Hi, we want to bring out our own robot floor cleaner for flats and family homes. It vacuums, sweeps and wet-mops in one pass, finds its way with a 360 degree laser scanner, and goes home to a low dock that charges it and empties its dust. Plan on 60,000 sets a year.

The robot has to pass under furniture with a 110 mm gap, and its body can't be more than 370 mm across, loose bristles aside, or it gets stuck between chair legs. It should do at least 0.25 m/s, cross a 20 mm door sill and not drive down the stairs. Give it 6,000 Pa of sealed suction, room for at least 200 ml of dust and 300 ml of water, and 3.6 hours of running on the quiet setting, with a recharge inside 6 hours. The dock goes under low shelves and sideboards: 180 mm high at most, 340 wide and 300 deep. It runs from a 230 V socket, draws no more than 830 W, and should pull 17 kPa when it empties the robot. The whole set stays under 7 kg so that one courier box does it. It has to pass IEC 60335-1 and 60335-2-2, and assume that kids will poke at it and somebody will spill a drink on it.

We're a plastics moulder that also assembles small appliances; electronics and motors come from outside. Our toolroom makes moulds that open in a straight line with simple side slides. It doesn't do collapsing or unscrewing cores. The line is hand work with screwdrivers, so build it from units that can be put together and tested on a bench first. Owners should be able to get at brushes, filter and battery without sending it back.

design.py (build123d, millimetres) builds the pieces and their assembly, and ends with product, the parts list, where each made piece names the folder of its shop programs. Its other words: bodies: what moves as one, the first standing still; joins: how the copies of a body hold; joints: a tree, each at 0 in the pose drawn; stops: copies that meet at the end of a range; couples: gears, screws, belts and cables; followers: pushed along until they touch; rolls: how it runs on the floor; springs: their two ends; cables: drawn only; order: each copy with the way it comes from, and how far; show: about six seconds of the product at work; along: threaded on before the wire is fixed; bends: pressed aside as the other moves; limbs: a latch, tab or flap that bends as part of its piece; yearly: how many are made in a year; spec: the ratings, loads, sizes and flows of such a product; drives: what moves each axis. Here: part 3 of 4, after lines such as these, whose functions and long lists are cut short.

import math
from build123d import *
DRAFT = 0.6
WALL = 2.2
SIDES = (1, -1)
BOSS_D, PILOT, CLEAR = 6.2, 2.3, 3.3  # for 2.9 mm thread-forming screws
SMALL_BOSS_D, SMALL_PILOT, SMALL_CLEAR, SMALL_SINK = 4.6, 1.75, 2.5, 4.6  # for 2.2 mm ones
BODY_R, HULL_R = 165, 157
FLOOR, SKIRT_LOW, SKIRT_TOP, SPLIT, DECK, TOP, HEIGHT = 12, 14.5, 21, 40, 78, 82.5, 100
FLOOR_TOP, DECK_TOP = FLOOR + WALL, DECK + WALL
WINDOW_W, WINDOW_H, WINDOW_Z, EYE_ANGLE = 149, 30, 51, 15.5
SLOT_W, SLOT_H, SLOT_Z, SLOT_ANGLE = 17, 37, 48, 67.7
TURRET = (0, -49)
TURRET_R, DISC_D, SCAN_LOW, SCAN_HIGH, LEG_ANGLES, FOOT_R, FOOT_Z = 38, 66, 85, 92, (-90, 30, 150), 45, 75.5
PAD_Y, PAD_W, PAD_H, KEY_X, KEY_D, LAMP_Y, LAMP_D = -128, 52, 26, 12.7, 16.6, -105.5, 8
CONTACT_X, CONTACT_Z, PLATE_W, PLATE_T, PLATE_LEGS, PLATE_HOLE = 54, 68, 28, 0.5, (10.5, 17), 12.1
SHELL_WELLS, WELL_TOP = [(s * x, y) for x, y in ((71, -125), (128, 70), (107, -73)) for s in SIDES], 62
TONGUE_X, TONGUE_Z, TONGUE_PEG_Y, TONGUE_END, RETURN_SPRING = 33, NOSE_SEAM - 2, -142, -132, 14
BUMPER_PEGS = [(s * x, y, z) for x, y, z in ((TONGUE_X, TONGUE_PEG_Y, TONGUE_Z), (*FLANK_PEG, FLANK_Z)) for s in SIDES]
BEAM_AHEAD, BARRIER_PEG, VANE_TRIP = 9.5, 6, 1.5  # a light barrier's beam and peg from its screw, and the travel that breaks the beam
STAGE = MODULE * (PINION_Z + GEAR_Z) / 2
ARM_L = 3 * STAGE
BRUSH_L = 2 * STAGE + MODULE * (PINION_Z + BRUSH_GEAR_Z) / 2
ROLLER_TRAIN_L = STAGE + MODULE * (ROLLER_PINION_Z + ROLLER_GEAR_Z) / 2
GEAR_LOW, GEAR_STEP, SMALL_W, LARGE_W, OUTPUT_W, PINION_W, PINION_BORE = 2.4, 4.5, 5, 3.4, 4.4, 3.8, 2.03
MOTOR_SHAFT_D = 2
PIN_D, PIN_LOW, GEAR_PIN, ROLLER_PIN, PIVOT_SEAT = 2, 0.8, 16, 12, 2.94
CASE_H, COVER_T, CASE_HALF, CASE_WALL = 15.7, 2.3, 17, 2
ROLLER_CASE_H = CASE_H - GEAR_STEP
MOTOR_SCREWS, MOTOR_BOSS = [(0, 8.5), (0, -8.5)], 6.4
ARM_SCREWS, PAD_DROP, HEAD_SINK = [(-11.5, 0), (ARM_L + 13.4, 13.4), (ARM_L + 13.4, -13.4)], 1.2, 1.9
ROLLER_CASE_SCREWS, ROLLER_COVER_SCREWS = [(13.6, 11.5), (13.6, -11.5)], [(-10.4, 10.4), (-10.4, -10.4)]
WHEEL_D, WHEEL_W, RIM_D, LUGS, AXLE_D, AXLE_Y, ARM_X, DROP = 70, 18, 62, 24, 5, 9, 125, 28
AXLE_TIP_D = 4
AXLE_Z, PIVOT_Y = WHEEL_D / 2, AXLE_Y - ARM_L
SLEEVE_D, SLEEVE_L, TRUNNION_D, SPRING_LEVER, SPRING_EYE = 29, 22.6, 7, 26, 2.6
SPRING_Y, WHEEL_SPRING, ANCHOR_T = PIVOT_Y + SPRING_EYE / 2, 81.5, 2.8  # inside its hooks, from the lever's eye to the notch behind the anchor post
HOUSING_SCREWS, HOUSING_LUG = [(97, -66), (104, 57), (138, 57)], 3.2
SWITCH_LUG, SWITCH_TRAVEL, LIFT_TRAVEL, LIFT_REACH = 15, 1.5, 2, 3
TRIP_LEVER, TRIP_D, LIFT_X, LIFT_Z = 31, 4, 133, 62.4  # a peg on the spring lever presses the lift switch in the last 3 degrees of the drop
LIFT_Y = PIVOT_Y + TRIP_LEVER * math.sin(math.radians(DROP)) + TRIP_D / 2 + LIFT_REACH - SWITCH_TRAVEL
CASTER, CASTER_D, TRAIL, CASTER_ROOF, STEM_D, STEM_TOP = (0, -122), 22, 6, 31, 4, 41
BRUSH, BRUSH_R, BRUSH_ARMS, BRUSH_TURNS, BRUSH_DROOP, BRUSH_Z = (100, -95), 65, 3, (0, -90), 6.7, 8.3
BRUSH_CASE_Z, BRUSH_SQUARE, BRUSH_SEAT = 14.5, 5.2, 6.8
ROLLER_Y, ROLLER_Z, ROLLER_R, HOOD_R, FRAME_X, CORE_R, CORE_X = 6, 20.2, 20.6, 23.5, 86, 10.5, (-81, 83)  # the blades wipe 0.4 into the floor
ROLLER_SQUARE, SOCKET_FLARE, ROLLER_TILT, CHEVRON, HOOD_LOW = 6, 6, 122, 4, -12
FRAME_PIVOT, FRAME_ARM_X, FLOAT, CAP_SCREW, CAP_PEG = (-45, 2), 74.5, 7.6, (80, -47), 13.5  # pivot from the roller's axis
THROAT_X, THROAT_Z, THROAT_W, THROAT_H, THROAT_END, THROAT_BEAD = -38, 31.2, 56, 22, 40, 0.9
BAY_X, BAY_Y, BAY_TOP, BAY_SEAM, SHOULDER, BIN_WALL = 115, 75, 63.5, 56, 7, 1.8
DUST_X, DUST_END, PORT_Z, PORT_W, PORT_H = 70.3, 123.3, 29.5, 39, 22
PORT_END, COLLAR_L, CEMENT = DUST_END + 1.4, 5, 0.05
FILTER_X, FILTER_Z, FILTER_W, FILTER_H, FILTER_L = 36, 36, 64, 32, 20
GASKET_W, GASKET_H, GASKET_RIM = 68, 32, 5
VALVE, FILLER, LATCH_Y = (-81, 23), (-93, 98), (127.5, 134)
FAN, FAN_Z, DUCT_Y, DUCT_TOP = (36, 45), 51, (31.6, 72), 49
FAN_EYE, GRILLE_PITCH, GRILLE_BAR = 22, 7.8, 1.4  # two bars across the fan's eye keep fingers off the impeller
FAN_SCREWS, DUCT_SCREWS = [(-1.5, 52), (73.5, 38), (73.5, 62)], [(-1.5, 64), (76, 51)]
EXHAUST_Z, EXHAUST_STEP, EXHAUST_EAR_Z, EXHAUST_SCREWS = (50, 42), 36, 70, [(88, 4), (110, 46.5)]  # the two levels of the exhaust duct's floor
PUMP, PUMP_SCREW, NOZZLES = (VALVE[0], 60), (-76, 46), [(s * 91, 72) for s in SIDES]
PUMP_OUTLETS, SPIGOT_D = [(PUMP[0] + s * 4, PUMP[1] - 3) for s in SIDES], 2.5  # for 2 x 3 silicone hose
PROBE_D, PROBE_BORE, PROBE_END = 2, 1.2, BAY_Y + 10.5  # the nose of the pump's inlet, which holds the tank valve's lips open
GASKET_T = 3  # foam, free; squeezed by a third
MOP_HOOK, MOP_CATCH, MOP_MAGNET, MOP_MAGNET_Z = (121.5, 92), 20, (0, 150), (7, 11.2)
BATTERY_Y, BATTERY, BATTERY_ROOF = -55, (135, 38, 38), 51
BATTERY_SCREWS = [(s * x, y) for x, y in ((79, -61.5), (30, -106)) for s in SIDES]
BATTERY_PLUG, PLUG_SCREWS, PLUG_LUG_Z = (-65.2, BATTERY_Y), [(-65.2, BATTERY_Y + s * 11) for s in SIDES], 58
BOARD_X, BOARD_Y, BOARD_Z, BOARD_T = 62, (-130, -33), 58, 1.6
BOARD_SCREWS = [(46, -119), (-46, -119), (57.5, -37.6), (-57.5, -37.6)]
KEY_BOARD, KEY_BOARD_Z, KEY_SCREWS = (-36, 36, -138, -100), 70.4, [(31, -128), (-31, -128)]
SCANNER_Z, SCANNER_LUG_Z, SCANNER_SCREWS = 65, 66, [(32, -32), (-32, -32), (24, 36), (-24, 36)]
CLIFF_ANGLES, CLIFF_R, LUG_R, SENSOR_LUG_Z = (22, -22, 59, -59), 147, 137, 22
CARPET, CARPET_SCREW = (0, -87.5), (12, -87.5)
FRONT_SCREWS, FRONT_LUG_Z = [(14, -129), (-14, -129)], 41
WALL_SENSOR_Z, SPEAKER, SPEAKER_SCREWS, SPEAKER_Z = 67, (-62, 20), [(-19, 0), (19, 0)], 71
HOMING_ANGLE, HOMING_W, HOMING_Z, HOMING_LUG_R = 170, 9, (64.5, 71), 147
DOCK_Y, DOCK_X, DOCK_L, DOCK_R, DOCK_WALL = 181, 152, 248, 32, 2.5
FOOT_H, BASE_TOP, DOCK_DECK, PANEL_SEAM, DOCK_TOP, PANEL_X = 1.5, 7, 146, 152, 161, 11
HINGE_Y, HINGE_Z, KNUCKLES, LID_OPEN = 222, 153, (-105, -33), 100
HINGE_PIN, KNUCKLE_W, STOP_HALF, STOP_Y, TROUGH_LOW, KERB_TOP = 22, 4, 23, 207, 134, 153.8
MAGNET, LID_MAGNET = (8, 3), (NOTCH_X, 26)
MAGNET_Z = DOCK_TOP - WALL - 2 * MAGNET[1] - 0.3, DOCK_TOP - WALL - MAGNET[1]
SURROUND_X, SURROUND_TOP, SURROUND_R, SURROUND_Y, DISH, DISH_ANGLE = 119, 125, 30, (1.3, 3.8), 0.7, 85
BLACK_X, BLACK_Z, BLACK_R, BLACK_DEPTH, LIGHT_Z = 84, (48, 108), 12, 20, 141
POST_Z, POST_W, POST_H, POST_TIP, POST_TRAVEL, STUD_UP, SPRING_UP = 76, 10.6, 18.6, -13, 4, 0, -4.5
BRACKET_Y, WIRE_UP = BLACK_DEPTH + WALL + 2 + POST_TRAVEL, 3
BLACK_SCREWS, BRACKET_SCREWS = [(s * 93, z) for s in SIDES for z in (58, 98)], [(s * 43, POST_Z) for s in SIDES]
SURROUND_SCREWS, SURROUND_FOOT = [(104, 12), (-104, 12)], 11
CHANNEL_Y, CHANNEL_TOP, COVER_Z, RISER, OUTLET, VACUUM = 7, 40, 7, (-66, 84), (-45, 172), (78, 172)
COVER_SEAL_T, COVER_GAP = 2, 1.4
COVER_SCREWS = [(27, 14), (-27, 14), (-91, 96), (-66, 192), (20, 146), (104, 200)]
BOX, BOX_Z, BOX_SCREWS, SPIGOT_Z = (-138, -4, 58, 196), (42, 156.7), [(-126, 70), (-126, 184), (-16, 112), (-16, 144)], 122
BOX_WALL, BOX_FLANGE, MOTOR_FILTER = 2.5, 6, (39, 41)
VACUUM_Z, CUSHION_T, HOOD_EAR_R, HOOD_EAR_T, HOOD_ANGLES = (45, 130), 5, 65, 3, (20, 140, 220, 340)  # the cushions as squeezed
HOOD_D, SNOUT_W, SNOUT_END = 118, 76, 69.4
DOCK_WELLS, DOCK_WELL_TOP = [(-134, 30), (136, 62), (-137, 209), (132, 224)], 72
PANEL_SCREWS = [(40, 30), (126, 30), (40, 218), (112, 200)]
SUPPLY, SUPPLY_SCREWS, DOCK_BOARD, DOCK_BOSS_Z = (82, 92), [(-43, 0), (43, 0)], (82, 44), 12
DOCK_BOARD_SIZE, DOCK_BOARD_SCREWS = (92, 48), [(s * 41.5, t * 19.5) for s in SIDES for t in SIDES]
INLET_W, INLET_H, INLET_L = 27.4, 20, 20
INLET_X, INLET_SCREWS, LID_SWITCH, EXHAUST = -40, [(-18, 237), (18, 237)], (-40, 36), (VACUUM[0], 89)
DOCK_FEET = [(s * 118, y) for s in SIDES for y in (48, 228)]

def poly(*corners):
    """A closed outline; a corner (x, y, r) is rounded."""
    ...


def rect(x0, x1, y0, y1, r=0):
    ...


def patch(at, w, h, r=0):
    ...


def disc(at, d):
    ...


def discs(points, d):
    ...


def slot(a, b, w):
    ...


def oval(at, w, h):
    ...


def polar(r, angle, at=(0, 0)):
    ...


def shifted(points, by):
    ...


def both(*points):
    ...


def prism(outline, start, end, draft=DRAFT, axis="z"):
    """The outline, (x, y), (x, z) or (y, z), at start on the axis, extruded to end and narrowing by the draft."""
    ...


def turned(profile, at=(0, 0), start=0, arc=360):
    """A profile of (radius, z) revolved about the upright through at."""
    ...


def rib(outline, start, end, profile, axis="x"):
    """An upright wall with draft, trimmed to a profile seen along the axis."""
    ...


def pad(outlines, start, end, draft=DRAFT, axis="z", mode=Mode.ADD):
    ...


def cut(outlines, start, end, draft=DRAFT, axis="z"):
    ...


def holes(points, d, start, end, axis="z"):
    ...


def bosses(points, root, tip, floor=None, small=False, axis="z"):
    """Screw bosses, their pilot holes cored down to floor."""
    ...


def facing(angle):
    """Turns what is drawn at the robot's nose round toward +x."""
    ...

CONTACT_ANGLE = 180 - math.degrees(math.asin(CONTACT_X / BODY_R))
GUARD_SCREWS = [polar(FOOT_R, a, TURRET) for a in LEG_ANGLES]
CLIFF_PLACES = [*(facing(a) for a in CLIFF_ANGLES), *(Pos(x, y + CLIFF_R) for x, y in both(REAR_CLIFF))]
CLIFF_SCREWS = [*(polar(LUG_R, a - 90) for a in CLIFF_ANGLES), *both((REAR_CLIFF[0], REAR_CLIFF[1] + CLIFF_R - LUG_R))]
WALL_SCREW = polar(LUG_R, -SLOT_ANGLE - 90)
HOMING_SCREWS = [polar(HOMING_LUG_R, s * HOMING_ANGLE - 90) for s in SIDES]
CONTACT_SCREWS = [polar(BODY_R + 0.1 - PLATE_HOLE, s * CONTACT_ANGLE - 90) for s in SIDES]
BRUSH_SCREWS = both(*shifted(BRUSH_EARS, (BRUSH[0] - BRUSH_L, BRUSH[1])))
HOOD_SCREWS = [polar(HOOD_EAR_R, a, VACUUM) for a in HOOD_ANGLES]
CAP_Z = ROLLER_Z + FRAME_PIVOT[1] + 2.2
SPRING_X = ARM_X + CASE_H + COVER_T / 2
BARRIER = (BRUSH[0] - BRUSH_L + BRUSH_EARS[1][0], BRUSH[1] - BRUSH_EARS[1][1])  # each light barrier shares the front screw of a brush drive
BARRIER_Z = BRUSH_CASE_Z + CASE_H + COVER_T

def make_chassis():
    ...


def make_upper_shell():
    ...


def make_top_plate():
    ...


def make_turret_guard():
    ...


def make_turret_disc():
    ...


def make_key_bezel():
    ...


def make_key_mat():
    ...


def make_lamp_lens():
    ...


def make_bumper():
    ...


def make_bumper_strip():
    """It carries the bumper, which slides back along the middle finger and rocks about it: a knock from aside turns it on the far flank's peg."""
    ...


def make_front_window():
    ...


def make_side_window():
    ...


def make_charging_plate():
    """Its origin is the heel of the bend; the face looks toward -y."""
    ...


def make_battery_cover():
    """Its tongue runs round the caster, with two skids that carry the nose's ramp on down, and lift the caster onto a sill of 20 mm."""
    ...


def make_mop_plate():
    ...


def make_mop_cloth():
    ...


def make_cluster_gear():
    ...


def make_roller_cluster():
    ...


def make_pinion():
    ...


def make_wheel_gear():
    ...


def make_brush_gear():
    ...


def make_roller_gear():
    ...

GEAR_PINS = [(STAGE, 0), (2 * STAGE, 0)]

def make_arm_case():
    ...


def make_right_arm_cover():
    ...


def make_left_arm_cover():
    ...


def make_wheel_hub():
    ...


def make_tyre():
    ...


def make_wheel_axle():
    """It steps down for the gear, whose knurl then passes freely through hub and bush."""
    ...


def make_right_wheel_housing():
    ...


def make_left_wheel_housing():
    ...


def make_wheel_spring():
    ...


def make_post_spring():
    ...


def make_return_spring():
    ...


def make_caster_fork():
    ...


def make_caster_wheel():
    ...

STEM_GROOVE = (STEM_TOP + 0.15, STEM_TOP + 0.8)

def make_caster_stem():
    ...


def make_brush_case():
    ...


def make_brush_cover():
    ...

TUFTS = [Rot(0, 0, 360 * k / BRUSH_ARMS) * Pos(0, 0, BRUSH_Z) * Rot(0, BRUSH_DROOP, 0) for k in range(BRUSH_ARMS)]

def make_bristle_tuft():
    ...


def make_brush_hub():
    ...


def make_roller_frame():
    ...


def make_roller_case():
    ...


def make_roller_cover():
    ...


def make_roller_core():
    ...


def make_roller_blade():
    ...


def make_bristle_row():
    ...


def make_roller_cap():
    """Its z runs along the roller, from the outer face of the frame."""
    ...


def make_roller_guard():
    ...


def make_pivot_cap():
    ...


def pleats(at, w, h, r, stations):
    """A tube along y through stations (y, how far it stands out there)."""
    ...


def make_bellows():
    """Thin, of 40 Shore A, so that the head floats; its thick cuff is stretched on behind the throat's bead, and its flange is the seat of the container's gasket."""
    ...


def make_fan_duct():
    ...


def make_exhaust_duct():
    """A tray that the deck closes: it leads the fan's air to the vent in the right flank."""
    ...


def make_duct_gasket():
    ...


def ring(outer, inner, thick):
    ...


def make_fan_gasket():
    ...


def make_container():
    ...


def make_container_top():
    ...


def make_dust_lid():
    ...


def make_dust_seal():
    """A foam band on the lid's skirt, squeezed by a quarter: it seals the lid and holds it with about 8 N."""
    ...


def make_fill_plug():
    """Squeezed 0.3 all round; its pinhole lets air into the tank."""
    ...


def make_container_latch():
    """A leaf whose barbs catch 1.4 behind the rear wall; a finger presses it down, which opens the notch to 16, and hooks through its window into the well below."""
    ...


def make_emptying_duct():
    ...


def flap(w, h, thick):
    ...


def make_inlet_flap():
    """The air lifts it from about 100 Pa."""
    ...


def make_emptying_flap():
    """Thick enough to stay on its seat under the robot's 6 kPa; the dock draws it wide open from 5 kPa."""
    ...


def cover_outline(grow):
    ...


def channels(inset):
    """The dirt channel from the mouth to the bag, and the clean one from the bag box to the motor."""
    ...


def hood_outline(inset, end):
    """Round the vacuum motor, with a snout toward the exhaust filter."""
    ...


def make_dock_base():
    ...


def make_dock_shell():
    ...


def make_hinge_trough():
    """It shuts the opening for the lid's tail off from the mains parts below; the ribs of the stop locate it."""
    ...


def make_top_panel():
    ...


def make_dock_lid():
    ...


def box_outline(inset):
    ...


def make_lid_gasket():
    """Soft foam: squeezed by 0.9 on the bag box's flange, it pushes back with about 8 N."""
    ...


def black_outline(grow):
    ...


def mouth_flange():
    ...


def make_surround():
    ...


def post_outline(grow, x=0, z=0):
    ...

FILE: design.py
def make_black_panel():
    back = SURROUND_Y[1]
    with BuildPart() as panel:
        pad(black_outline(WALL), back, BLACK_DEPTH + WALL, 15, "y")
        pad([slot(p, (math.copysign(BLACK_X - 4, p[0]), p[1]), 7) for p in BLACK_SCREWS], back + 5.5, back + 7.5, 0, "y")
        pad([patch((math.copysign(BLACK_X + 0.1, x), z), 4.6, 7) for x, z in BLACK_SCREWS], back, back + 5.5, 0, "y")
        cut(black_outline(0), back, BLACK_DEPTH, 15, "y")
        holes(BLACK_SCREWS, SMALL_CLEAR, back + 5.5, back + 7.5, "y")
        pad([post_outline(1.6, s * CONTACT_X, POST_Z) for s in SIDES], BLACK_DEPTH, 5, axis="y")
        cut([post_outline(0.2, s * CONTACT_X, POST_Z) for s in SIDES], BLACK_DEPTH + WALL, 5, axis="y")
        bosses(BRACKET_SCREWS, BLACK_DEPTH + WALL, BRACKET_Y, small=True, axis="y")
    return panel.part


def make_charging_post():
    flange, seat = BLACK_DEPTH + WALL, BRACKET_Y - RETURN_SPRING
    with BuildPart() as post:
        pad(post_outline(0), flange, POST_TIP, axis="y")
        fillet(post.edges().group_by(Axis.Y)[0], 1)
        pad(post_outline(1.6), flange, flange + 2, 0, "y")
        cut(post_outline(-1.4), flange + 2, POST_TIP + 2.4, axis="y")
        pad(patch((0, SPRING_UP), POST_W - 2, 1.8), POST_TIP + 2, seat, axis="y")  # spring seat
        pad(patch((0, SPRING_UP), 3.6, 1.2), seat, seat + 3, 0, "y")
        holes([(0, STUD_UP)], 3.54, POST_TIP, POST_TIP + 3, "y")
    return post.part


STUD = [(0, -7), (1.5, -7), (1.8, -6.6), (1.8, 0), (3.6, 0), (3.6, 0.8), (2.8, 1.6), (1.9, 2.1), (1, 2.4), (0, 2.4)]


def make_post_contact():
    with BuildPart() as stud:
        add(turned(STUD))
    return stud.part


def make_post_bracket():
    with BuildPart() as bracket:
        with BuildSketch(Plane.XZ):
            RectangleRounded(2 * CONTACT_X + 20, 26, 4)
            with Locations(*both((BRACKET_SCREWS[0][0], 0))):
                Circle(SMALL_CLEAR / 2, mode=Mode.SUBTRACT)
            with Locations(*both((CONTACT_X, WIRE_UP)), (0, WIRE_UP)):
                Circle(1.8, mode=Mode.SUBTRACT)
        extrude(amount=-WALL)
        pad(discs(both((CONTACT_X, SPRING_UP)), 4), 0, -3, 4, "y")
    return bracket.part


MOUTH = [(-8, 1.6), (-6, 0), (-3.6, 2), (-1.2, 0), (SURROUND_Y[1], 0), (SURROUND_Y[1] + 0.6, 0.6), (CHANNEL_Y + 0.55, 0)]


def mouth_bore():
    return pleats((0, PORT_Z - 1), PORT_W - 0.4, PORT_H + 0.6, 5.2, [(y, out - 0.45 * (y > 0) - 0.2 * (y < -7)) for y, out in MOUTH])


def make_suction_mouth():
    """The docked robot presses its thin pleats in by 2.6, with 2 N; with the posts that makes 4 N, less than its gears and mop drag."""
    with BuildPart() as mouth:
        add(pleats((0, PORT_Z - 1), PORT_W + 1.2, PORT_H + 2.2, 6, MOUTH))
        pad(mouth_flange(), SURROUND_Y[0] - 1.6, SURROUND_Y[0], 0, "y")
        add(mouth_bore(), mode=Mode.SUBTRACT)
    return mouth.part


def make_channel_cover():
    """Its screws clamp through stand-offs, which set the squeeze of the seal."""
    top = COVER_Z - COVER_GAP
    with BuildPart() as cover:
        pad(cover_outline(0), top, top - 2, 0)
        pad(discs(COVER_SCREWS, 6.6), top, COVER_Z, 0)
        holes(COVER_SCREWS, CLEAR, COVER_Z, top - 2)
    return cover.part


def make_cover_seal():
    """A foam rim round each channel, so that no dirt passes from one to the other."""
    with BuildPart() as seal:
        pad([*channels(-2), slot((RISER[0] - 10, RISER[1]), (OUTLET[0] + 20, OUTLET[1]), 5)], 0, COVER_SEAL_T, 0)
        cut([*channels(WALL), rect(-30, 30, 0, CHANNEL_Y)], 0, COVER_SEAL_T, 0)
    return seal.part


def make_channel_gasket():
    return ring(40, 32, GASKET_T)


def make_bag_box():
    """Under 17 kPa its flanged rim gives 0.9 until the lid's ribs prop it, and its walls see 13 MPa."""
    low, high = BOX_Z
    x0, x1, y0, y1 = BOX
    under = high - BOX_WALL
    with BuildPart() as box:
        pad(box_outline(0), high, low)
        pad(box_outline(-BOX_FLANGE), high, under)
        # tapered ribs under the flange
        taper = lambda a, b: poly((a + 1 - BOX_FLANGE, under + 1), (b - 1 + BOX_FLANGE, under + 1), (b - 0.4, under - 60), (a + 0.4, under - 60))
        add([r for x in range(x0 + 27, x1, 40) for r in rib(rect(x - 1.2, x + 1.2, y0 - 9, y1 + 9), under + 1, under - 61, taper(y0, y1))])
        add([r for y in range(y0 + 29, y1, 40) for r in rib(rect(x0 - 9, x1 + 9, y - 1.2, y + 1.2), under + 1, under - 61, taper(x0, x1), "y")])
        cut(box_outline(BOX_WALL), high, low + 2)
        # ribs that carry the bag, and the well of the motor's filter, with a ledge
        pad([patch((OUTLET[0] + x, 150), 1.6, 80) for x in (-60, -20, 20)], low + 2, low + 8)
        pad(patch(OUTLET, MOTOR_FILTER[0] + 2.6, MOTOR_FILTER[1] + 2.6), low + 2, low + 8)
        cut(patch(OUTLET, MOTOR_FILTER[0] - 0.8, MOTOR_FILTER[1] - 0.8, 1.6), low + 8, low + 3.8)
        cut(patch(OUTLET, MOTOR_FILTER[0] - 5, MOTOR_FILTER[1] - 5), low + 3.8, low + 2)
        cut([disc(RISER, 32.4), *(patch((OUTLET[0] + 5 * k, OUTLET[1]), 3, 26 - 3 * abs(k), 1) for k in range(-2, 3)), *discs(BOX_SCREWS, CLEAR)], low, low + 2, 0)
    return box.part


def make_motor_filter():
    """Open-cell foam, wedged in its well: it keeps the dirt of a split bag from the motor, and comes out for washing."""
    return flap(*MOTOR_FILTER, 4)


def spigot():
    return prism(disc((RISER[0], SPIGOT_Z), 28), RISER[1] + 6, RISER[1] + 30, axis="y")


def spigot_bore():
    return prism(disc((RISER[0], SPIGOT_Z), 24), RISER[1] + 30, RISER[1] + 4, axis="y")


def riser_bore():
    return prism(disc(RISER, 32.2), BOX_Z[0] + 2, SPIGOT_Z + 16)


def make_bag_inlet():
    low = BOX_Z[0] + 2
    with BuildPart() as pipe:
        add(turned([(0, low), (18, low), (17, SPIGOT_Z + 17.8), (2, SPIGOT_Z + 18.1), (0, SPIGOT_Z + 18.1)], RISER))
        add(spigot())
        add([riser_bore(), spigot_bore()], mode=Mode.SUBTRACT)
    return pipe.part


def make_motor_cushion():
    return ring(56, 34, CUSHION_T + 2)


def hood_rooms():
    seat = VACUUM_Z[1] + CUSHION_T
    return [prism(hood_outline(WALL, SNOUT_END + 9), CHANNEL_TOP, seat), prism(disc((0, 0), 30), seat - 2, seat + WALL)]


def make_motor_hood():
    """Its snout presses on the exhaust filter."""
    seat = VACUUM_Z[1] + CUSHION_T
    inside, cable_hole = hood_rooms()
    with BuildPart() as hood:
        pad(hood_outline(0, SNOUT_END), CHANNEL_TOP, seat + WALL)
        pad([slot(polar(HOOD_EAR_R, a), polar(55, a), 12) for a in HOOD_ANGLES], CHANNEL_TOP, CHANNEL_TOP + HOOD_EAR_T)
        add(inside, mode=Mode.SUBTRACT)
        pad(disc((0, 0), 34), seat, seat - 2, 0)
        add(cable_hole, mode=Mode.SUBTRACT)
        holes([polar(HOOD_EAR_R, a) for a in HOOD_ANGLES], CLEAR, CHANNEL_TOP, CHANNEL_TOP + HOOD_EAR_T)
    return hood.part


def make_exhaust_filter():
    with BuildPart() as felt:
        with BuildSketch():
            RectangleRounded(SNOUT_W + 6, 104, 3)
        extrude(amount=4)
    return felt.part


# ---------------------------------------------------------------- circuit boards
def board(outline, screws, d):
    with BuildPart() as bare:
        pad(outline, 0, BOARD_T, 0)
        holes(screws, d, 0, BOARD_T)
    return bare.part


def make_main_board():
    return board(rect(-BOARD_X, BOARD_X, *BOARD_Y, 3), BOARD_SCREWS, 2.7)


def make_key_board():
    return board(rect(*KEY_BOARD, 3), KEY_SCREWS, 2.7)


def make_dock_board():
    return board(patch((0, 0), *DOCK_BOARD_SIZE, 3), DOCK_BOARD_SCREWS, 3.2)


# ---------------------------------------------------------------- bought parts
def screw(d, length, head, high, point):
    with BuildPart() as part:
        add(turned([(0, -length), (d / 2 - point * 0.45, -length), (d / 2, point - length), (d / 2, 0), (head / 2, 0), (head / 2, 0.55 * high), (head / 3, high), (0, high)]))
        cut([patch((0, 0), head * 0.55, 0.6), patch((0, 0), 0.6, head * 0.55)], high, 0.45 * high, 0)
    return part.part


def pin(d, length):
    with BuildPart() as part:
        add(turned([(0, 0), (0.4 * d, 0), (d / 2, d / 10), (d / 2, length - d / 10), (0.4 * d, length), (0, length)]))
    return part.part


def can_motor(d, length, encoder=False):
    """A brushed motor with its front face on z = 0."""
    with BuildPart() as motor:
        add(turned([(1.03, 1.5), (MOTOR_BOSS / 2, 1.5), (MOTOR_BOSS / 2, 0), (d / 2, 0, 0.8), (d / 2, -length, 0.8), (3, -length), (3, -length - 1.2), (1.03, -length - 1.2)]))
        holes(MOTOR_SCREWS, 2.5, 0, -4)
        if encoder:
            pad(disc((0, 0), 22), -length - 1.2, -length - 2.4, 0)
            pad([patch(p, 3, 3) for p in ((9, 0), (0, 9), (0, -9))], -length - 2.4, -length - 5, 0)
            holes([(0, 0)], 2.06, -length, -length - 3)
        else:
            pad([patch(p, 2, 0.6) for p in both((d / 2 - 4, 0))], -length, -length - 2, 0)
    return motor.part


def motor_shaft(length, reach, encoder=False):
    with BuildPart() as shaft:
        pad(disc((0, 0), MOTOR_SHAFT_D), -length - 1, reach, 0)
        if encoder:
            pad(disc((0, 0), MOTOR_SHAFT_D), -length - 1, -length - 3, 0)
            pad(disc((0, 0), 13), -length - 3, -length - 5.5, 0)
    return shaft.part


def make_fan_housing():
    with BuildPart() as housing:
        pad([disc((0, -3), 62), rect(0, 38, -34, -15, 1)], 0, 16, 0)
        pad([slot(p, (0, 0), 9) for p in shifted(FAN_SCREWS, (-FAN[0], -FAN[1]))], 1.5, 3.5, 0)
        pad(disc((0, 0), 34), 16, 26, 3)
        cut([disc((0, -3), 59), rect(0, 39, -32.5, -16.5)], 1.5, 14.5, 0)
        holes([(0, 0)], FAN_EYE, 0, 1.5)
        holes([(0, 0)], 3.06, 14.5, 24)
        holes(shifted(FAN_SCREWS, (-FAN[0], -FAN[1])), 5.2, 1.5, 3.5)
    return housing.part


def impeller(d, low, high, shaft_d, shaft_top, blades=9):
    with BuildPart() as wheel:
        pad(disc((0, 0), d), high - 1.2, high, 0)
        pad([slot(polar(d / 4.4, 360 * k / blades), polar(d / 2 - 0.8, 360 * k / blades + 40), 1) for k in range(blades)], low, high - 1.2, 0)
        pad(disc((0, 0), shaft_d), high, shaft_top, 0)
    return wheel.part


def make_grommet():
    with BuildPart() as grommet:
        add(turned([(1.5, 0), (3.4, 0), (3.4, 1.5), (2.6, 1.5), (2.6, 3.5), (3.4, 3.5), (3.4, 5), (1.5, 5)]))
    return grommet.part


def make_scanner_base():
    """Bearing housing, lugs, and the motor whose round belt turns the head."""
    with BuildPart() as base:
        pad([disc((0, 0), 74), slot((0, 20), (0, 52), 28)], SCANNER_Z, SCANNER_Z + 6, 0)
        pad([slot(p, (0, 0), 8) for p in SCANNER_SCREWS], SCANNER_LUG_Z, SCANNER_LUG_Z + 2, 0)
        holes(SCANNER_SCREWS, CLEAR, SCANNER_LUG_Z, SCANNER_LUG_Z + 2)
        pad(disc((0, 52), 24.4), SCANNER_Z, SCANNER_Z - 12.5, 0)
        pad(disc((0, 52), 11), SCANNER_Z + 6, SCANNER_Z + 11, 0)
        holes([(0, 0)], 25.1, SCANNER_Z + 6, SCANNER_Z + 1)
    return base.part


def make_scanner_head():
    with BuildPart() as head:
        add(turned([(0, SCANNER_Z + 1.1), (12.5, SCANNER_Z + 1.1), (12.5, SCANNER_Z + 6.2), (29, SCANNER_Z + 6.2), (29, 76), (34.5, 78), (34.5, 94), (32, 96.5), (0, 96.5)]))
        holes(both((12, (SCAN_LOW + SCAN_HIGH) / 2)), 6, -36, -27, "y")
    return head.part


def unit(body, low, high, lugs=(), lug_z=0, lug_t=2, clear=CLEAR, extra=()):
    """A boxed part with flat screw lugs; each lug is (hole, root)."""
    with BuildPart() as part:
        pad(body, low, high, 0)
        for outline, start, end, axis in extra:
            pad(outline, start, end, 0, axis)
        if lugs:
            pad([slot(p, q, 2 * clear) for p, q in lugs], lug_z, lug_z + lug_t, 0)
            holes([p for p, _ in lugs], clear, lug_z, lug_z + lug_t)
    return part.part


def make_cliff_sensor():
    return unit(patch((0, -CLIFF_R), 20, 10, 1), FLOOR_TOP + 0.1, 27, [((0, -LUG_R), (0, -CLIFF_R))], SENSOR_LUG_Z, extra=[(patch((0, -CLIFF_R), 16, 6, 1), FLOOR + 0.3, 15, "z")])


def make_wall_sensor():
    return unit(patch((0, -148), 12, 10, 1), WALL_SENSOR_Z - 11, WALL_SENSOR_Z, [((0, -LUG_R), (0, -148))], WALL_SENSOR_Z - 2)


def make_carpet_sensor():
    return unit(disc(CARPET, 12), FLOOR + 0.3, 25, [(CARPET_SCREW, CARPET)], SENSOR_LUG_Z)


def make_front_sensor():
    eyes = discs([*both((BODY_R * math.sin(math.radians(EYE_ANGLE)), WINDOW_Z)), (0, WINDOW_Z)], 9)
    return unit(rect(-51, 51, -145, -134, 2), FRONT_LUG_Z, 62, [(p, (p[0], -139)) for p in FRONT_SCREWS], FRONT_LUG_Z, extra=[(eyes, -145, -148, "y")])


def make_light_barrier():
    """A forked photo-interrupter on a lug; the origin is its screw, the fork lies toward -y, and a peg clocks it."""
    with BuildPart() as fork:
        pad([rect(-3.5, 3.5, -BEAM_AHEAD, BARRIER_PEG + 2.5, 2), patch((0, -BEAM_AHEAD + 0.5), 8.6, 3)], 0, 2, 0)
        pad([rect(s * 1.9, s * 4.3, -BEAM_AHEAD - 1, -BEAM_AHEAD + 2) for s in SIDES], 0, -5, 0)
        holes([(0, 0)], CLEAR, 0, 2)
        cut(oval((0, BARRIER_PEG), 2.15, 2.7), 0, 2, 0)
    return fork.part


def make_homing_receiver():
    """Its smoked lens fills a notch in the rear wall; it is drawn at the nose, and turned into place."""
    low, high = HOMING_Z
    return unit(rect(-HOMING_W / 2, HOMING_W / 2, -164.3, -153, 0.5), low, high, [((0, -HOMING_LUG_R), (0, -156))], high - 1.5, 1.5, SMALL_CLEAR)


def make_lift_switch():
    """A detector switch that lies on its side; its plunger stands out of the face y = 0."""
    with BuildPart() as switch:
        add(unit(rect(-3, 3, 0, 11), -3, 3, [((0, SWITCH_LUG), (0, 9))], -1, clear=SMALL_CLEAR))
        holes([(0, 0)], 2.1, 0, 1, "y")
        holes([(0, 0)], 3.2, 1, 2 + LIFT_TRAVEL, "y")
    return switch.part


def make_lift_plunger():
    """Drawn out."""
    with BuildPart() as part:
        add(turned([(0, -LIFT_REACH), (1, -LIFT_REACH, 0.3), (1, 1), (1.5, 1), (1.5, 2), (0, 2)]))
    return part.part


def make_lid_switch():
    """A microswitch on a lug; its plunger stands out of the face z = 0."""
    with BuildPart() as switch:
        add(unit(rect(-3, 3, -3, 10), 0, 6.5, [((0, SWITCH_LUG), (0, 7))], 4.5, clear=SMALL_CLEAR))
        holes([(0, 0)], 2.1, 0, 1)
        holes([(0, 0)], 3.2, 1, 2 + SWITCH_TRAVEL + 0.5)
    return switch.part


def make_lid_plunger():
    """Drawn pressed in."""
    reach = DOCK_TOP - WALL - DOCK_DECK
    with BuildPart() as part:
        add(turned([(0, -reach), (1, -reach, 0.3), (1, 1 + SWITCH_TRAVEL), (1.5, 1 + SWITCH_TRAVEL), (1.5, 2 + SWITCH_TRAVEL), (0, 2 + SWITCH_TRAVEL)]))
    return part.part


def make_speaker():
    return unit(disc((0, 0), 28), 0, 5, [(p, (0, 0)) for p in SPEAKER_SCREWS], 0, 1.5, SMALL_CLEAR, [(disc((0, 0), 14), 0, -3, "z")])

def make_pump():
    with BuildPart() as pump:
        add(unit(disc(PUMP, 16), FLOOR_TOP + 0.1, 50, [(PUMP_SCREW, PUMP)], SENSOR_LUG_Z, extra=[(disc(VALVE, 3.6), PUMP[1], BAY_Y + 3, "y"), (discs(PUMP_OUTLETS, SPIGOT_D), 50, 53, "z")]))
        pad(disc(VALVE, 3.6), BAY_Y + 3, BAY_Y + 5, 20, "y")
        pad(disc(VALVE, PROBE_D), BAY_Y + 5, PROBE_END, 0, "y")
        holes([VALVE], PROBE_BORE, PUMP[1], PROBE_END, "y")
    return pump.part


def make_tank_valve():
    lip = PROBE_D / 2 - 0.1  # the lips hug the pump's nose, and shut when the tank is drawn off it
    with BuildPart() as valve:
        add(turned([(2.8, 0), (5.6, 0), (5.6, 1), (4.75, 1), (4.75, 7), (lip + 0.5, 10), (lip, 10), (lip, 8.5), (1.6, 6), (1.6, 1.4)]))
    return valve.part


def make_filter():
    """270 cm2 of paper in 50 folds, behind a mesh on the dirty side."""
    half, count = FILTER_W / 2 - 2, 50
    with BuildPart() as cartridge:
        pad(patch((0, 0), FILTER_W + 4, FILTER_H + 4, 2), -1, 0, 0, "y")
        pad(patch((0, 0), FILTER_W + 0.06, FILTER_H + 0.06, 2), 0, FILTER_L, 0, "y")
        cut(patch((0, 0), GASKET_W - 2 * GASKET_RIM, GASKET_H - 2 * GASKET_RIM, 2), -1, 0, 0, "y")
        folds = [(half * (2 * k / count - 1), FILTER_L - 0.6 if k % 2 else 0.6) for k in range(count + 1)]
        cut(poly((-half, 0), *folds, (half, 0)), 1.5 - FILTER_H / 2, FILTER_H / 2 - 1.5, 0)
    return cartridge.part


def make_battery():
    length, width, high = BATTERY
    with BuildPart() as pack:
        pad(rect(-width / 2, width / 2, 0, high, 9), -length / 2, length / 2, 0, "x")
        cut(patch((BATTERY_PLUG[0], 0), 5, 12.4), high, high - 5, 0)
    return pack.part


def make_battery_plug():
    """It hangs through the pocket's roof, and the pack's socket slides onto it."""
    return unit(patch(BATTERY_PLUG, 4, 12, 0.5), BATTERY_ROOF - 5.4, PLUG_LUG_Z + 4, [(p, BATTERY_PLUG) for p in PLUG_SCREWS], PLUG_LUG_Z, clear=SMALL_CLEAR)


def make_clip():
    with BuildPart() as clip:
        pad(disc((0, 0), 7), 0, 0.6, 0)
        cut([disc((0, 0), 3.2), poly((0, -1.35), (4, -1.8), (4, 1.8), (0, 1.35))], 0, 0.6, 0)
    return clip.part


def make_vacuum_motor():
    low, high = VACUUM_Z
    with BuildPart() as motor:
        add(turned([(15, low - 2), (17, low - 2), (17, low), (52, low, 4), (52, low + 30, 3), (34, low + 30), (34, high, 4), (17, high), (17, high + 2), (0, high + 2), (0, high - 8), (4.03, high - 8), (4.03, low + 26), (49, low + 26), (49, low + 2), (15, low + 2)]))
        holes([polar(43, a) for a in range(0, 360, 45)], 10, low + 26, low + 30)
    return motor.part


def make_dust_bag():
    x0, x1, _, y1 = BOX
    front = RISER[1] + 24
    with BuildPart() as bag:
        pad(rect(x0 + 5, x1 - 5, BOX_Z[0] + 8.2, BOX_Z[1] - 6, 10), front + 1.5, y1 - 15, 0, "y")
        pad(patch((RISER[0], SPIGOT_Z), 56, 46, 4), front, front + 1.5, 0, "y")
        cut(rect(x0 + 6, x1 - 6, BOX_Z[0] + 9.2, BOX_Z[1] - 7, 9), front + 2.5, y1 - 16, 0, "y")
        holes([(RISER[0], SPIGOT_Z)], 27, front, front + 2.5, "y")
    return bag.part


def make_power_supply():
    return unit(patch((0, 0), 76, 40, 2), -4, 24, [(p, (0, 0)) for p in SUPPLY_SCREWS])


def make_mains_inlet():
    """An IEC 60320 C18 inlet: two blades at 14 mm in a well of 24 x 16."""
    z = BASE_TOP + 0.2 + INLET_H / 2
    with BuildPart() as inlet:
        pad(patch((0, z), INLET_W, INLET_H), DOCK_L - INLET_L, DOCK_L - 0.2, 0, "y")
        pad(slot(*INLET_SCREWS, 7), DOCK_BOSS_Z, DOCK_BOSS_Z + 2, 0)
        holes(INLET_SCREWS, CLEAR, DOCK_BOSS_Z, DOCK_BOSS_Z + 2)
        cut(poly((-12, z - 8, 2), (12, z - 8, 2), (12, z + 3), (7, z + 8), (-7, z + 8), (-12, z + 3)), DOCK_L, DOCK_L - 17, 0, "y")
        pad([patch((s * 7, z - 2), 2, 4) for s in SIDES], DOCK_L - 17, DOCK_L - 5, 0, "y")
    return inlet.part


def make_beacon():
    return unit(patch((0, -1), 36, 2), -6, 6, extra=[(discs([(x, 0) for x in (-12, 0, 12)], 4), -2, -5, "y")])


def make_dock_light():
    with BuildPart() as light:
        pad(oval((0, 0), 14.8, 3.2), 0.2, DOCK_WALL, 0, "y")
        pad(patch((0, 0), 20, 7, 1), DOCK_WALL, DOCK_WALL + 3, 0, "y")
    return light.part


def make_foot():
    with BuildPart() as foot:
        pad(disc((0, 0), 12), 0, -FOOT_H, 25)
    return foot.part


# ---------------------------------------------------------------- where everything stands
UP, DOWN, RIGHT, LEFT, BACK, AHEAD = (0, 0, 1), (0, 0, -1), (1, 0, 0), (-1, 0, 0), (0, 1, 0), (0, -1, 0)
HANDS = ("right", "left")


def at(x, y, z, up=UP):
    return Plane((x, y, z), z_dir=up, x_dir=(0, 1, 0) if up[0] else (1, 0, 0)).location


def on(points, z, up=UP, frame=Location()):
    return [frame * at(x, y, z, up) for x, y in points]


ARMS = [at(s * ARM_X, PIVOT_Y, AXLE_Z, (s, 0, 0)) for s in SIDES]
WHEELS = [arm * Pos(ARM_L, 0) for arm in ARMS]
BRUSH_CASES = [Location((s * (BRUSH[0] - BRUSH_L), BRUSH[1], BRUSH_CASE_Z), (0, 0, 90 - 90 * s)) for s in SIDES]
BRUSHES = [Location((s * BRUSH[0], BRUSH[1], 0), (0, 0, turn)) for s, turn in zip(SIDES, BRUSH_TURNS)]
BRUSH_MOTORS = [case * at(0, 0, CASE_H + COVER_T, DOWN) for case in BRUSH_CASES]
HEAD = Pos(0, ROLLER_Y, ROLLER_Z)
ROLLER = HEAD * Rot(ROLLER_TILT, 0, 0)
ROLLER_CASE = HEAD * Plane((FRAME_X, *polar(ROLLER_TRAIN_L, ROLLER_TILT)), x_dir=(0, *polar(-1, ROLLER_TILT)), z_dir=RIGHT).location
BIN_FRONT = Pos(0, BAY_Y, BAY_SEAM) * Rot(DRAFT, 0, 0) * Pos(0, 0, -BAY_SEAM)
DOCK = Pos(0, DOCK_Y, 0)
DOCK_FRONT = DOCK * Pos(0, 0, BASE_TOP) * Rot(-DRAFT, 0, 0) * Pos(0, 0, -BASE_TOP)
DOCK_BACK = DOCK * Pos(0, DOCK_L, BASE_TOP) * Rot(DRAFT, 0, 0) * Pos(0, 0, -BASE_TOP)
POSTS = [DOCK * Pos(s * CONTACT_X, 0, POST_Z) for s in SIDES]
LIFT_SWITCHES, LID_SWITCH_PLACE = on(both((LIFT_X, LIFT_Y)), LIFT_Z), DOCK * at(*LID_SWITCH, DOCK_DECK, DOWN)
PINION_LOW = CASE_H - PINION_W - 0.3
SPRING_Z, BUMPER_SPRING_Z = AXLE_Z + SPRING_LEVER, TONGUE_Z + 1
WHEEL_MOTOR, BRUSH_MOTOR = (24.4, 31), (32, 19.5)

SCREWS = {
    "shell": on(SHELL_WELLS, WELL_TOP - 2, DOWN),
    "battery": on(BATTERY_SCREWS, 13.2, DOWN),
    "brushes": on(both(BRUSH), 5.2, DOWN),
    "caps": on(both(CAP_SCREW), CAP_Z + 2),
    "floor": on([*CLIFF_SCREWS, CARPET_SCREW, PUMP_SCREW, *DUCT_SCREWS], SENSOR_LUG_Z + 2),
    "bumper": [at(x, y, z + 3.2) for x, y, z in BUMPER_PEGS],
    "front sensor": on(FRONT_SCREWS, FRONT_LUG_Z + 2),
    "under deck": [*on(shifted(SCANNER_SCREWS, TURRET), SCANNER_LUG_Z, DOWN), at(*WALL_SCREW, WALL_SENSOR_Z - 2, DOWN), *on(CONTACT_SCREWS, CONTACT_Z, DOWN)],
    "guard": on(GUARD_SCREWS, FOOT_Z + 1.8),
    "channel cover": on(COVER_SCREWS, COVER_Z - COVER_GAP - 2, DOWN, DOCK),
    "bag box": on(BOX_SCREWS, BOX_Z[0] + 2, UP, DOCK),
    "dock electrics": [*on([*shifted(SUPPLY_SCREWS, SUPPLY), *shifted(INLET_SCREWS, (INLET_X, 0))], DOCK_BOSS_Z + 2, UP, DOCK), *on(shifted(DOCK_BOARD_SCREWS, DOCK_BOARD), DOCK_BOSS_Z + BOARD_T, UP, DOCK)],
    "surround": on(SURROUND_SCREWS, SURROUND_FOOT + 2, UP, DOCK),
    "top panel": on(PANEL_SCREWS, DOCK_DECK, DOWN, DOCK),
    "dock shell": on(DOCK_WELLS, DOCK_WELL_TOP - 2, DOWN, DOCK),
}
LONG_SCREWS = {
    "fan": on(FAN_SCREWS, FAN_Z + 5),
    "housings": on(both(*HOUSING_SCREWS), AXLE_Z + HOUSING_LUG),
    "brush drives": on([p for p in BRUSH_SCREWS if p not in both(BARRIER)], BARRIER_Z),
    "barriers": on(both(BARRIER), BARRIER_Z + 2),
    "hood": on(HOOD_SCREWS, CHANNEL_TOP + HOOD_EAR_T, UP, DOCK),
}
SMALL_SCREWS = {
    **{f"{hand} arm": on(ARM_SCREWS, CASE_H + COVER_T - HEAD_SINK, UP, arm) for hand, arm in zip(HANDS, ARMS)},
    "roller case": on(ROLLER_CASE_SCREWS, WALL, UP, ROLLER_CASE),
    "roller cover": on(ROLLER_COVER_SCREWS, ROLLER_CASE_H + 1.3, UP, ROLLER_CASE),
    "lift switches": [p * Pos(0, SWITCH_LUG, 1) for p in LIFT_SWITCHES],
    "board": on(BOARD_SCREWS, BOARD_Z + BOARD_T),
    "under deck": [*on(KEY_SCREWS, KEY_BOARD_Z, DOWN), *on(shifted(SPEAKER_SCREWS, SPEAKER), SPEAKER_Z, DOWN), *on(HOMING_SCREWS, HOMING_Z[1] - 1.5, DOWN), *on(EXHAUST_SCREWS, EXHAUST_EAR_Z, DOWN)],
    "battery plug": on(PLUG_SCREWS, PLUG_LUG_Z + 2),
    "black panel": [DOCK * at(x, SURROUND_Y[1] + 7.5, z, BACK) for x, z in BLACK_SCREWS],
    "bracket": [DOCK * at(x, BRACKET_Y + WALL, z, BACK) for x, z in BRACKET_SCREWS],
    "lid switch": [LID_SWITCH_PLACE * Pos(0, SWITCH_LUG, 6.5)],
}
MOTOR_FIXINGS = {  # set with thread-locker
    **{f"{hand} arm": on(MOTOR_SCREWS, WALL, UP, arm) for hand, arm in zip(HANDS, ARMS)},
    **{f"{hand} brush": on(MOTOR_SCREWS, CASE_H, DOWN, case) for hand, case in zip(HANDS, BRUSH_CASES)},
    "roller": on(MOTOR_SCREWS, WALL, UP, ROLLER_CASE),
}


def every(places):
    return [p for some in places.values() for p in some]


if __name__ == "__main__":
    arm_case, cluster_gear, pinion, wheel_gear = make_arm_case(), make_cluster_gear(), make_pinion(), make_wheel_gear()
    wheel_hub, tyre, wheel_axle, wheel_spring, return_spring = make_wheel_hub(), make_tyre(), make_wheel_axle(), make_wheel_spring(), make_return_spring()
    brush_case, brush_cover, brush_gear, brush_hub, tuft = make_brush_case(), make_brush_cover(), make_brush_gear(), make_brush_hub(), make_bristle_tuft()
    side_window, charging_plate, pivot_cap, blade, bristle_row = make_side_window(), make_charging_plate(), make_pivot_cap(), make_roller_blade(), make_bristle_row()
    charging_post, post_contact, channel_gasket, cushion = make_charging_post(), make_post_contact(), make_channel_gasket(), make_motor_cushion()
    wheel_motor, wheel_shaft = can_motor(*WHEEL_MOTOR, encoder=True), motor_shaft(WHEEL_MOTOR[1], PINION_LOW + PINION_W, encoder=True)
    brush_motor, brush_shaft = can_motor(*BRUSH_MOTOR), motor_shaft(BRUSH_MOTOR[1], CASE_H + COVER_T - PINION_LOW)
    cliff_sensor, barrier, switch, grommet, foot = make_cliff_sensor(), make_light_barrier(), make_lift_switch(), make_grommet(), make_foot()
    duct_gasket, magnet, hinge_pin = make_duct_gasket(), pin(*MAGNET), pin(3, HINGE_PIN)
    lift_plunger, receiver, post_spring = make_lift_plunger(), make_homing_receiver(), make_post_spring()
    gear_pin, bush, outer_bush, washer = pin(PIN_D, GEAR_PIN), ring(8, AXLE_D + 0.04, 5), ring(8, AXLE_TIP_D + 0.04, 5), ring(12, 4.3, 1)
    long_screw, common_screw, small_screw, motor_screw = screw(2.9, 13, 5.5, 2.4, 2.3), screw(2.9, 9.5, 5.5, 2.4, 2.3), screw(2.2, 6.5, 4.2, 1.8, 1.8), screw(2.5, 5, 5, 2.1, 0.3)
    assembly = Compound(children=[
        Location() * make_chassis(),  # Chassis-1
        Location() * make_upper_shell(),  # Upper shell-1
        Location() * make_top_plate(),  # Top plate-1
        Location((*TURRET, 0)) * make_turret_guard(),  # Turret guard-1
        Location((*TURRET, HEIGHT - 0.5)) * make_turret_disc(),  # Turret disc-1
        Location((0, PAD_Y, DECK_TOP)) * make_key_bezel(),  # Key bezel-1
        Location() * make_key_mat(),  # Key mat-1
        Location((0, LAMP_Y, DECK_TOP)) * make_lamp_lens(),  # Lamp lens-1
        Location() * make_bumper(),  # Bumper-1
        Location() * make_bumper_strip(),  # Bumper strip-1
        Location() * make_front_window(),  # Front window-1
        *[facing(s * SLOT_ANGLE) * side_window for s in SIDES],  # Side window
        *[at(s * TONGUE_X, TONGUE_END, BUMPER_SPRING_Z, BACK) * return_spring for s in SIDES],  # Return spring
        *[at(x, y, z + 2.2) * washer for x, y, z in BUMPER_PEGS],  # Bumper washer
        *[facing(s * CONTACT_ANGLE) * Pos(0, -BODY_R - 0.1, CONTACT_Z) * charging_plate for s in SIDES],  # Charging plate
        Location() * make_battery_cover(),  # Battery cover-1
        Location() * make_mop_plate(),  # Mop plate-1
        Location() * make_mop_cloth(),  # Mop cloth-1
        *[Location((*MOP_MAGNET, z)) * magnet for z in MOP_MAGNET_Z],  # Mop magnet
        # wheel modules
        Location() * make_right_wheel_housing(),  # Right wheel housing-1
        Location() * make_left_wheel_housing(),  # Left wheel housing-1
        *[p * arm_case for p in ARMS],  # Arm case
        ARMS[0] * make_right_arm_cover(),  # Right arm cover-1
        ARMS[1] * make_left_arm_cover(),  # Left arm cover-1
        *[p * wheel_motor for p in ARMS],  # Wheel motor
        *[p * wheel_shaft for p in ARMS],  # Wheel motor shaft
        *[p * Pos(*GEAR_PINS[k], GEAR_LOW + GEAR_STEP * (1 - k)) * cluster_gear for p in ARMS + BRUSH_CASES for k in (0, 1)],  # Cluster gear
        *[p * Pos(*xy, PIN_LOW) * gear_pin for p in ARMS + BRUSH_CASES for xy in GEAR_PINS],  # Gear pin
        *[p * Pos(0, 0, PINION_LOW) * pinion for p in [*ARMS, *BRUSH_CASES, ROLLER_CASE * Pos(0, 0, -GEAR_STEP)]],  # Pinion
        *[p * wheel_gear for p in WHEELS],  # Wheel gear
        *[p * wheel_axle for p in WHEELS],  # Wheel axle
        *[p * wheel_hub for p in WHEELS],  # Wheel hub
        *[p * tyre for p in WHEELS],  # Tyre
        *[p * Pos(0, 0, WALL - 5) * bush for p in WHEELS],  # Axle bush
        *[p * Pos(0, 0, CASE_H + COVER_T - 5) * outer_bush for p in WHEELS],  # Outer bush
        *[at(s * SPRING_X, SPRING_Y, SPRING_Z, BACK) * wheel_spring for s in SIDES],  # Wheel spring
        *[p * switch for p in LIFT_SWITCHES],  # Lift switch
        *[p * at(0, 0, 0, BACK) * lift_plunger for p in LIFT_SWITCHES],  # Lift plunger
        Location((*CASTER, 0)) * make_caster_fork(),  # Caster fork-1
        Location((*CASTER, 0)) * make_caster_stem(),  # Caster stem-1
        Location((*CASTER, STEM_GROOVE[0])) * make_clip(),  # Caster clip-1
        at(0, CASTER[1] + TRAIL, CASTER_D / 2, RIGHT) * make_caster_wheel(),  # Caster wheel-1
        at(-10, CASTER[1] + TRAIL, CASTER_D / 2, RIGHT) * pin(3, 20),  # Caster axle-1
        # side brushes
        *[p * brush_case for p in BRUSH_CASES],  # Brush case
        *[p * brush_cover for p in BRUSH_CASES],  # Brush cover
        *[p * brush_motor for p in BRUSH_MOTORS],  # Brush motor
        *[p * brush_shaft for p in BRUSH_MOTORS],  # Brush motor shaft
        *[p * Pos(BRUSH_L, 0) * brush_gear for p in BRUSH_CASES],  # Brush gear
        *[p * brush_hub for p in BRUSHES],  # Brush hub
        *[p * t * tuft for p in BRUSHES for t in TUFTS],  # Bristle tuft
        # roller head
        HEAD * make_roller_frame(),  # Roller frame-1
        HEAD * make_roller_guard(),  # Roller guard-1
        ROLLER * make_roller_core(),  # Roller core-1
        *[ROLLER * Rot(a, 0, 0) * blade for a in (0, 180)],  # Roller blade
        *[ROLLER * Rot(a, 0, 0) * bristle_row for a in (90, 270)],  # Bristle row
        HEAD * at(-FRAME_X, 0, 0, RIGHT) * make_roller_cap(),  # Roller cap-1
        HEAD * at(CORE_X[0] + 0.5, 0, 0, RIGHT) * ring(10.8, 8, 5),  # Roller bearing inner-1
        HEAD * at(CORE_X[0] + 0.5, 0, 0, RIGHT) * ring(16, 10.9, 5),  # Roller bearing outer-1
        ROLLER_CASE * make_roller_case(),  # Roller case-1
        ROLLER_CASE * make_roller_cover(),  # Roller cover-1
        ROLLER_CASE * can_motor(*WHEEL_MOTOR),  # Roller motor-1
        ROLLER_CASE * motor_shaft(WHEEL_MOTOR[1], PINION_LOW + PINION_W - GEAR_STEP),  # Roller motor shaft-1
        ROLLER_CASE * Pos(STAGE, 0, GEAR_LOW) * make_roller_cluster(),  # Roller cluster-1
        ROLLER_CASE * Pos(STAGE, 0, PIN_LOW) * pin(PIN_D, ROLLER_PIN),  # Roller pin-1
        ROLLER_CASE * Pos(ROLLER_TRAIN_L, 0) * make_roller_gear(),  # Roller gear-1
        *[p * pivot_cap for p in on(both(CAP_SCREW), CAP_Z)],  # Pivot cap
        Location() * make_bellows(),  # Bellows-1
        # fan, container and pump
        Location() * make_fan_duct(),  # Fan duct-1
        at(FILTER_X, DUCT_Y[1], FILTER_Z, BACK) * duct_gasket,  # Duct gasket-1
        BIN_FRONT * at(THROAT_X, 0, THROAT_Z, AHEAD) * duct_gasket,  # Duct gasket-2
        Location((*FAN, DUCT_TOP - 0.5)) * make_fan_gasket(),  # Fan gasket-1
        Location((*FAN, FAN_Z)) * make_fan_housing(),  # Fan-1
        Location((*FAN, FAN_Z)) * impeller(50, 2.5, 13.5, 3, 23.8),  # Fan impeller-1
        *[p * grommet for p in on(FAN_SCREWS, FAN_Z)],  # Fan grommet
        Location() * make_exhaust_duct(),  # Exhaust duct-1
        Location() * make_container(),  # Container-1
        Location() * make_container_top(),  # Container top-1
        Location() * make_dust_lid(),  # Dust lid-1
        Location((0, 0, BAY_TOP - BIN_WALL - GASKET_T)) * make_dust_seal(),  # Dust seal-1
        Location((*FILLER, BAY_TOP - BIN_WALL)) * make_fill_plug(),  # Fill plug-1
        Location() * make_container_latch(),  # Container latch-1
        Location() * make_emptying_duct(),  # Emptying duct-1
        at(0, PORT_END + 2, PORT_Z, BACK) * make_emptying_flap(),  # Emptying flap-1
        BIN_FRONT * at(THROAT_X, BIN_WALL, THROAT_Z + 2, BACK) * make_inlet_flap(),  # Inlet flap-1
        Location((FILTER_X, BAY_Y + 0.05, FILTER_Z)) * make_filter(),  # Filter-1
        at(VALVE[0], BAY_Y - 0.75, VALVE[1], BACK) * make_tank_valve(),  # Tank valve-1
        Location() * make_pump(),  # Pump-1
        # electrics
        Location((0, BATTERY_Y, FLOOR + 0.1)) * make_battery(),  # Battery-1
        Location() * make_battery_plug(),  # Battery plug-1
        Location((0, 0, BOARD_Z)) * make_main_board(),  # Main board-1
        Location((0, 0, KEY_BOARD_Z)) * make_key_board(),  # Key board-1
        Location((*TURRET, 0)) * make_scanner_base(),  # Scanner base-1
        Location((*TURRET, 0)) * make_scanner_head(),  # Scanner head-1
        *[p * cliff_sensor for p in CLIFF_PLACES],  # Cliff sensor
        facing(-SLOT_ANGLE) * make_wall_sensor(),  # Wall sensor-1
        Location() * make_carpet_sensor(),  # Carpet sensor-1
        Location() * make_front_sensor(),  # Front sensor-1
        *[p * barrier for p in on(both(BARRIER), BARRIER_Z)],  # Light barrier
        *[facing(s * HOMING_ANGLE) * receiver for s in SIDES],  # Homing receiver
        Location((*SPEAKER, SPEAKER_Z)) * make_speaker(),  # Speaker-1
        # dock
        DOCK * make_dock_base(),  # Dock base-1
        DOCK * make_dock_shell(),  # Dock shell-1
        DOCK * make_top_panel(),  # Top panel-1
        DOCK * make_dock_lid(),  # Dock lid-1
        *[DOCK * at(x - HINGE_PIN / 2, HINGE_Y, HINGE_Z, RIGHT) * hinge_pin for x in KNUCKLES],  # Hinge pin
        DOCK * make_hinge_trough(),  # Hinge trough-1
        *[DOCK * Pos(*LID_MAGNET, z) * magnet for z in MAGNET_Z],  # Magnet
        DOCK * Pos(0, 0, DOCK_TOP - WALL - GASKET_T) * make_lid_gasket(),  # Lid gasket-1
        DOCK * make_surround(),  # Surround-1
        DOCK * make_black_panel(),  # Black panel-1
        *[p * charging_post for p in POSTS],  # Charging post
        *[p * at(0, POST_TIP, STUD_UP, AHEAD) * post_contact for p in POSTS],  # Post contact
        *[p * at(0, BRACKET_Y, SPRING_UP, AHEAD) * post_spring for p in POSTS],  # Post spring
        DOCK * Pos(0, BRACKET_Y, POST_Z) * make_post_bracket(),  # Post bracket-1
        DOCK * Pos(0, BRACKET_Y, POST_Z) * make_beacon(),  # Beacon-1
        DOCK_FRONT * Pos(0, 0, LIGHT_Z) * make_dock_light(),  # Dock light-1
        DOCK * make_suction_mouth(),  # Suction mouth-1
        DOCK * make_channel_cover(),  # Channel cover-1
        DOCK * Pos(0, 0, COVER_Z - COVER_GAP) * make_cover_seal(),  # Cover seal-1
        *[p * channel_gasket for p in on([RISER, OUTLET], CHANNEL_TOP, UP, DOCK)],  # Channel gasket
        DOCK * make_bag_box(),  # Bag box-1
        DOCK * make_bag_inlet(),  # Bag inlet-1
        DOCK * make_dust_bag(),  # Dust bag-1
        DOCK * Pos(*OUTLET, BOX_Z[0] + 3.8) * make_motor_filter(),  # Motor filter-1
        *[DOCK * Pos(*VACUUM, z - 1) * cushion for z in (CHANNEL_TOP, VACUUM_Z[1])],  # Motor cushion
        DOCK * Pos(*VACUUM) * make_vacuum_motor(),  # Vacuum motor-1
        DOCK * Pos(*VACUUM) * impeller(88, VACUUM_Z[0] + 4, VACUUM_Z[0] + 16, 8, VACUUM_Z[1] - 8.2),  # Vacuum rotor-1
        DOCK * Pos(*VACUUM) * make_motor_hood(),  # Motor hood-1
        DOCK_BACK * at(EXHAUST[0], -DOCK_WALL, EXHAUST[1], AHEAD) * make_exhaust_filter(),  # Exhaust filter-1
        DOCK * Pos(*SUPPLY, DOCK_BOSS_Z) * make_power_supply(),  # Power supply-1
        DOCK * Pos(*DOCK_BOARD, DOCK_BOSS_Z) * make_dock_board(),  # Dock board-1
        DOCK * Pos(INLET_X, 0) * make_mains_inlet(),  # Mains inlet-1
        LID_SWITCH_PLACE * make_lid_switch(),  # Lid switch-1
        LID_SWITCH_PLACE * make_lid_plunger(),  # Lid plunger-1
        *[p * foot for p in on(DOCK_FEET, FOOT_H, UP, DOCK)],  # Foot
        # screws
        *[p * common_screw for p in every(SCREWS)],  # Screw
        *[p * long_screw for p in every(LONG_SCREWS)],  # Long screw
        *[p * small_screw for p in every(SMALL_SCREWS)],  # Small screw
        *[p * motor_screw for p in every(MOTOR_FIXINGS)],  # Motor screw
    ])


# ---------------------------------------------------------------- the product
def copies(piece, *numbers):
    return [f"{piece}-{n}" for n in numbers or (1,)]


def one(*pieces):
    return [f"{p}-1" for p in pieces]


def named(piece, places):
    """The copies' names, for each group of screws."""
    numbers = iter(range(1, len(every(places)) + 1))
    return {group: [f"{piece}-{next(numbers)}" for _ in some] for group, some in places.items()}


screws = named("Screw", SCREWS) | named("Long screw", LONG_SCREWS)
small_screws, motor_screws = named("Small screw", SMALL_SCREWS), named("Motor screw", MOTOR_FIXINGS)
point = lambda place: [round(v, 3) for v in place.position]


def made(material, finish, *names, **more):
    return {n: {"folder": n.lower().replace(" ", "_"), "material": material, "finish": finish, **more} for n in names}


def bought(name, finish, grams, *pieces, **more):
    grams = grams if isinstance(grams, tuple) else (grams,)
    return {p: {"bought": name, "finish": finish, "grams": g, **more} for p, g in zip(pieces, grams)}


def motor(name, grams, piece, shaft=1):
    threads = [{"male": False, "d": 2.5, "pitch": 0.45, "from": [x, y, 0], "to": [x, y, -4]} for x, y in MOTOR_SCREWS]
    return {**bought(name, "zinc steel", grams - shaft, piece, threads=threads), **bought(name, "steel", shaft, f"{piece} shaft")}


WHITE, DARK, BLACK = "#f4f4f4 plastic", "#303032 plastic", "#0c0c0e plastic"
PIECES = {
    **made("ABS", WHITE, "Upper shell", "Top plate", "Mop plate", "Top panel", "Dock lid", "Surround", "Charging post"),
    **made("ABS V0", WHITE, "Dock base", "Dock shell", "Hinge trough"),
    **made("PC-ABS", WHITE, "Turret guard", "Bumper"),
    **made("PC-ABS", DARK, "Bumper strip"),
    **made("ABS", DARK, "Chassis", "Battery cover", "Right wheel housing", "Left wheel housing", "Fan duct", "Exhaust duct", "Roller guard", "Post bracket"),
    **made("ABS", "#8a8c90 plastic", "Wheel hub", "Roller core", "Bag box", "Bag inlet"),
    **made("ABS", "#1c1e22 plastic", "Container", "Container top", "Dust lid", "Container latch", "Emptying duct"),
    **made("ABS", "clear", "Channel cover"),
    **made("PC", BLACK, "Front window", "Side window", "Black panel"),  # black to the eye, clear to infrared
    **made("PC", "#858587 plastic", "Key bezel", "Lamp lens"),
    **made("PA6-GF30", "#232325 plastic", "Arm case", "Right arm cover", "Left arm cover", "Brush case", "Brush cover", "Roller frame", "Roller case", "Roller cover"),
    **made("PA6", DARK, "Caster fork"),
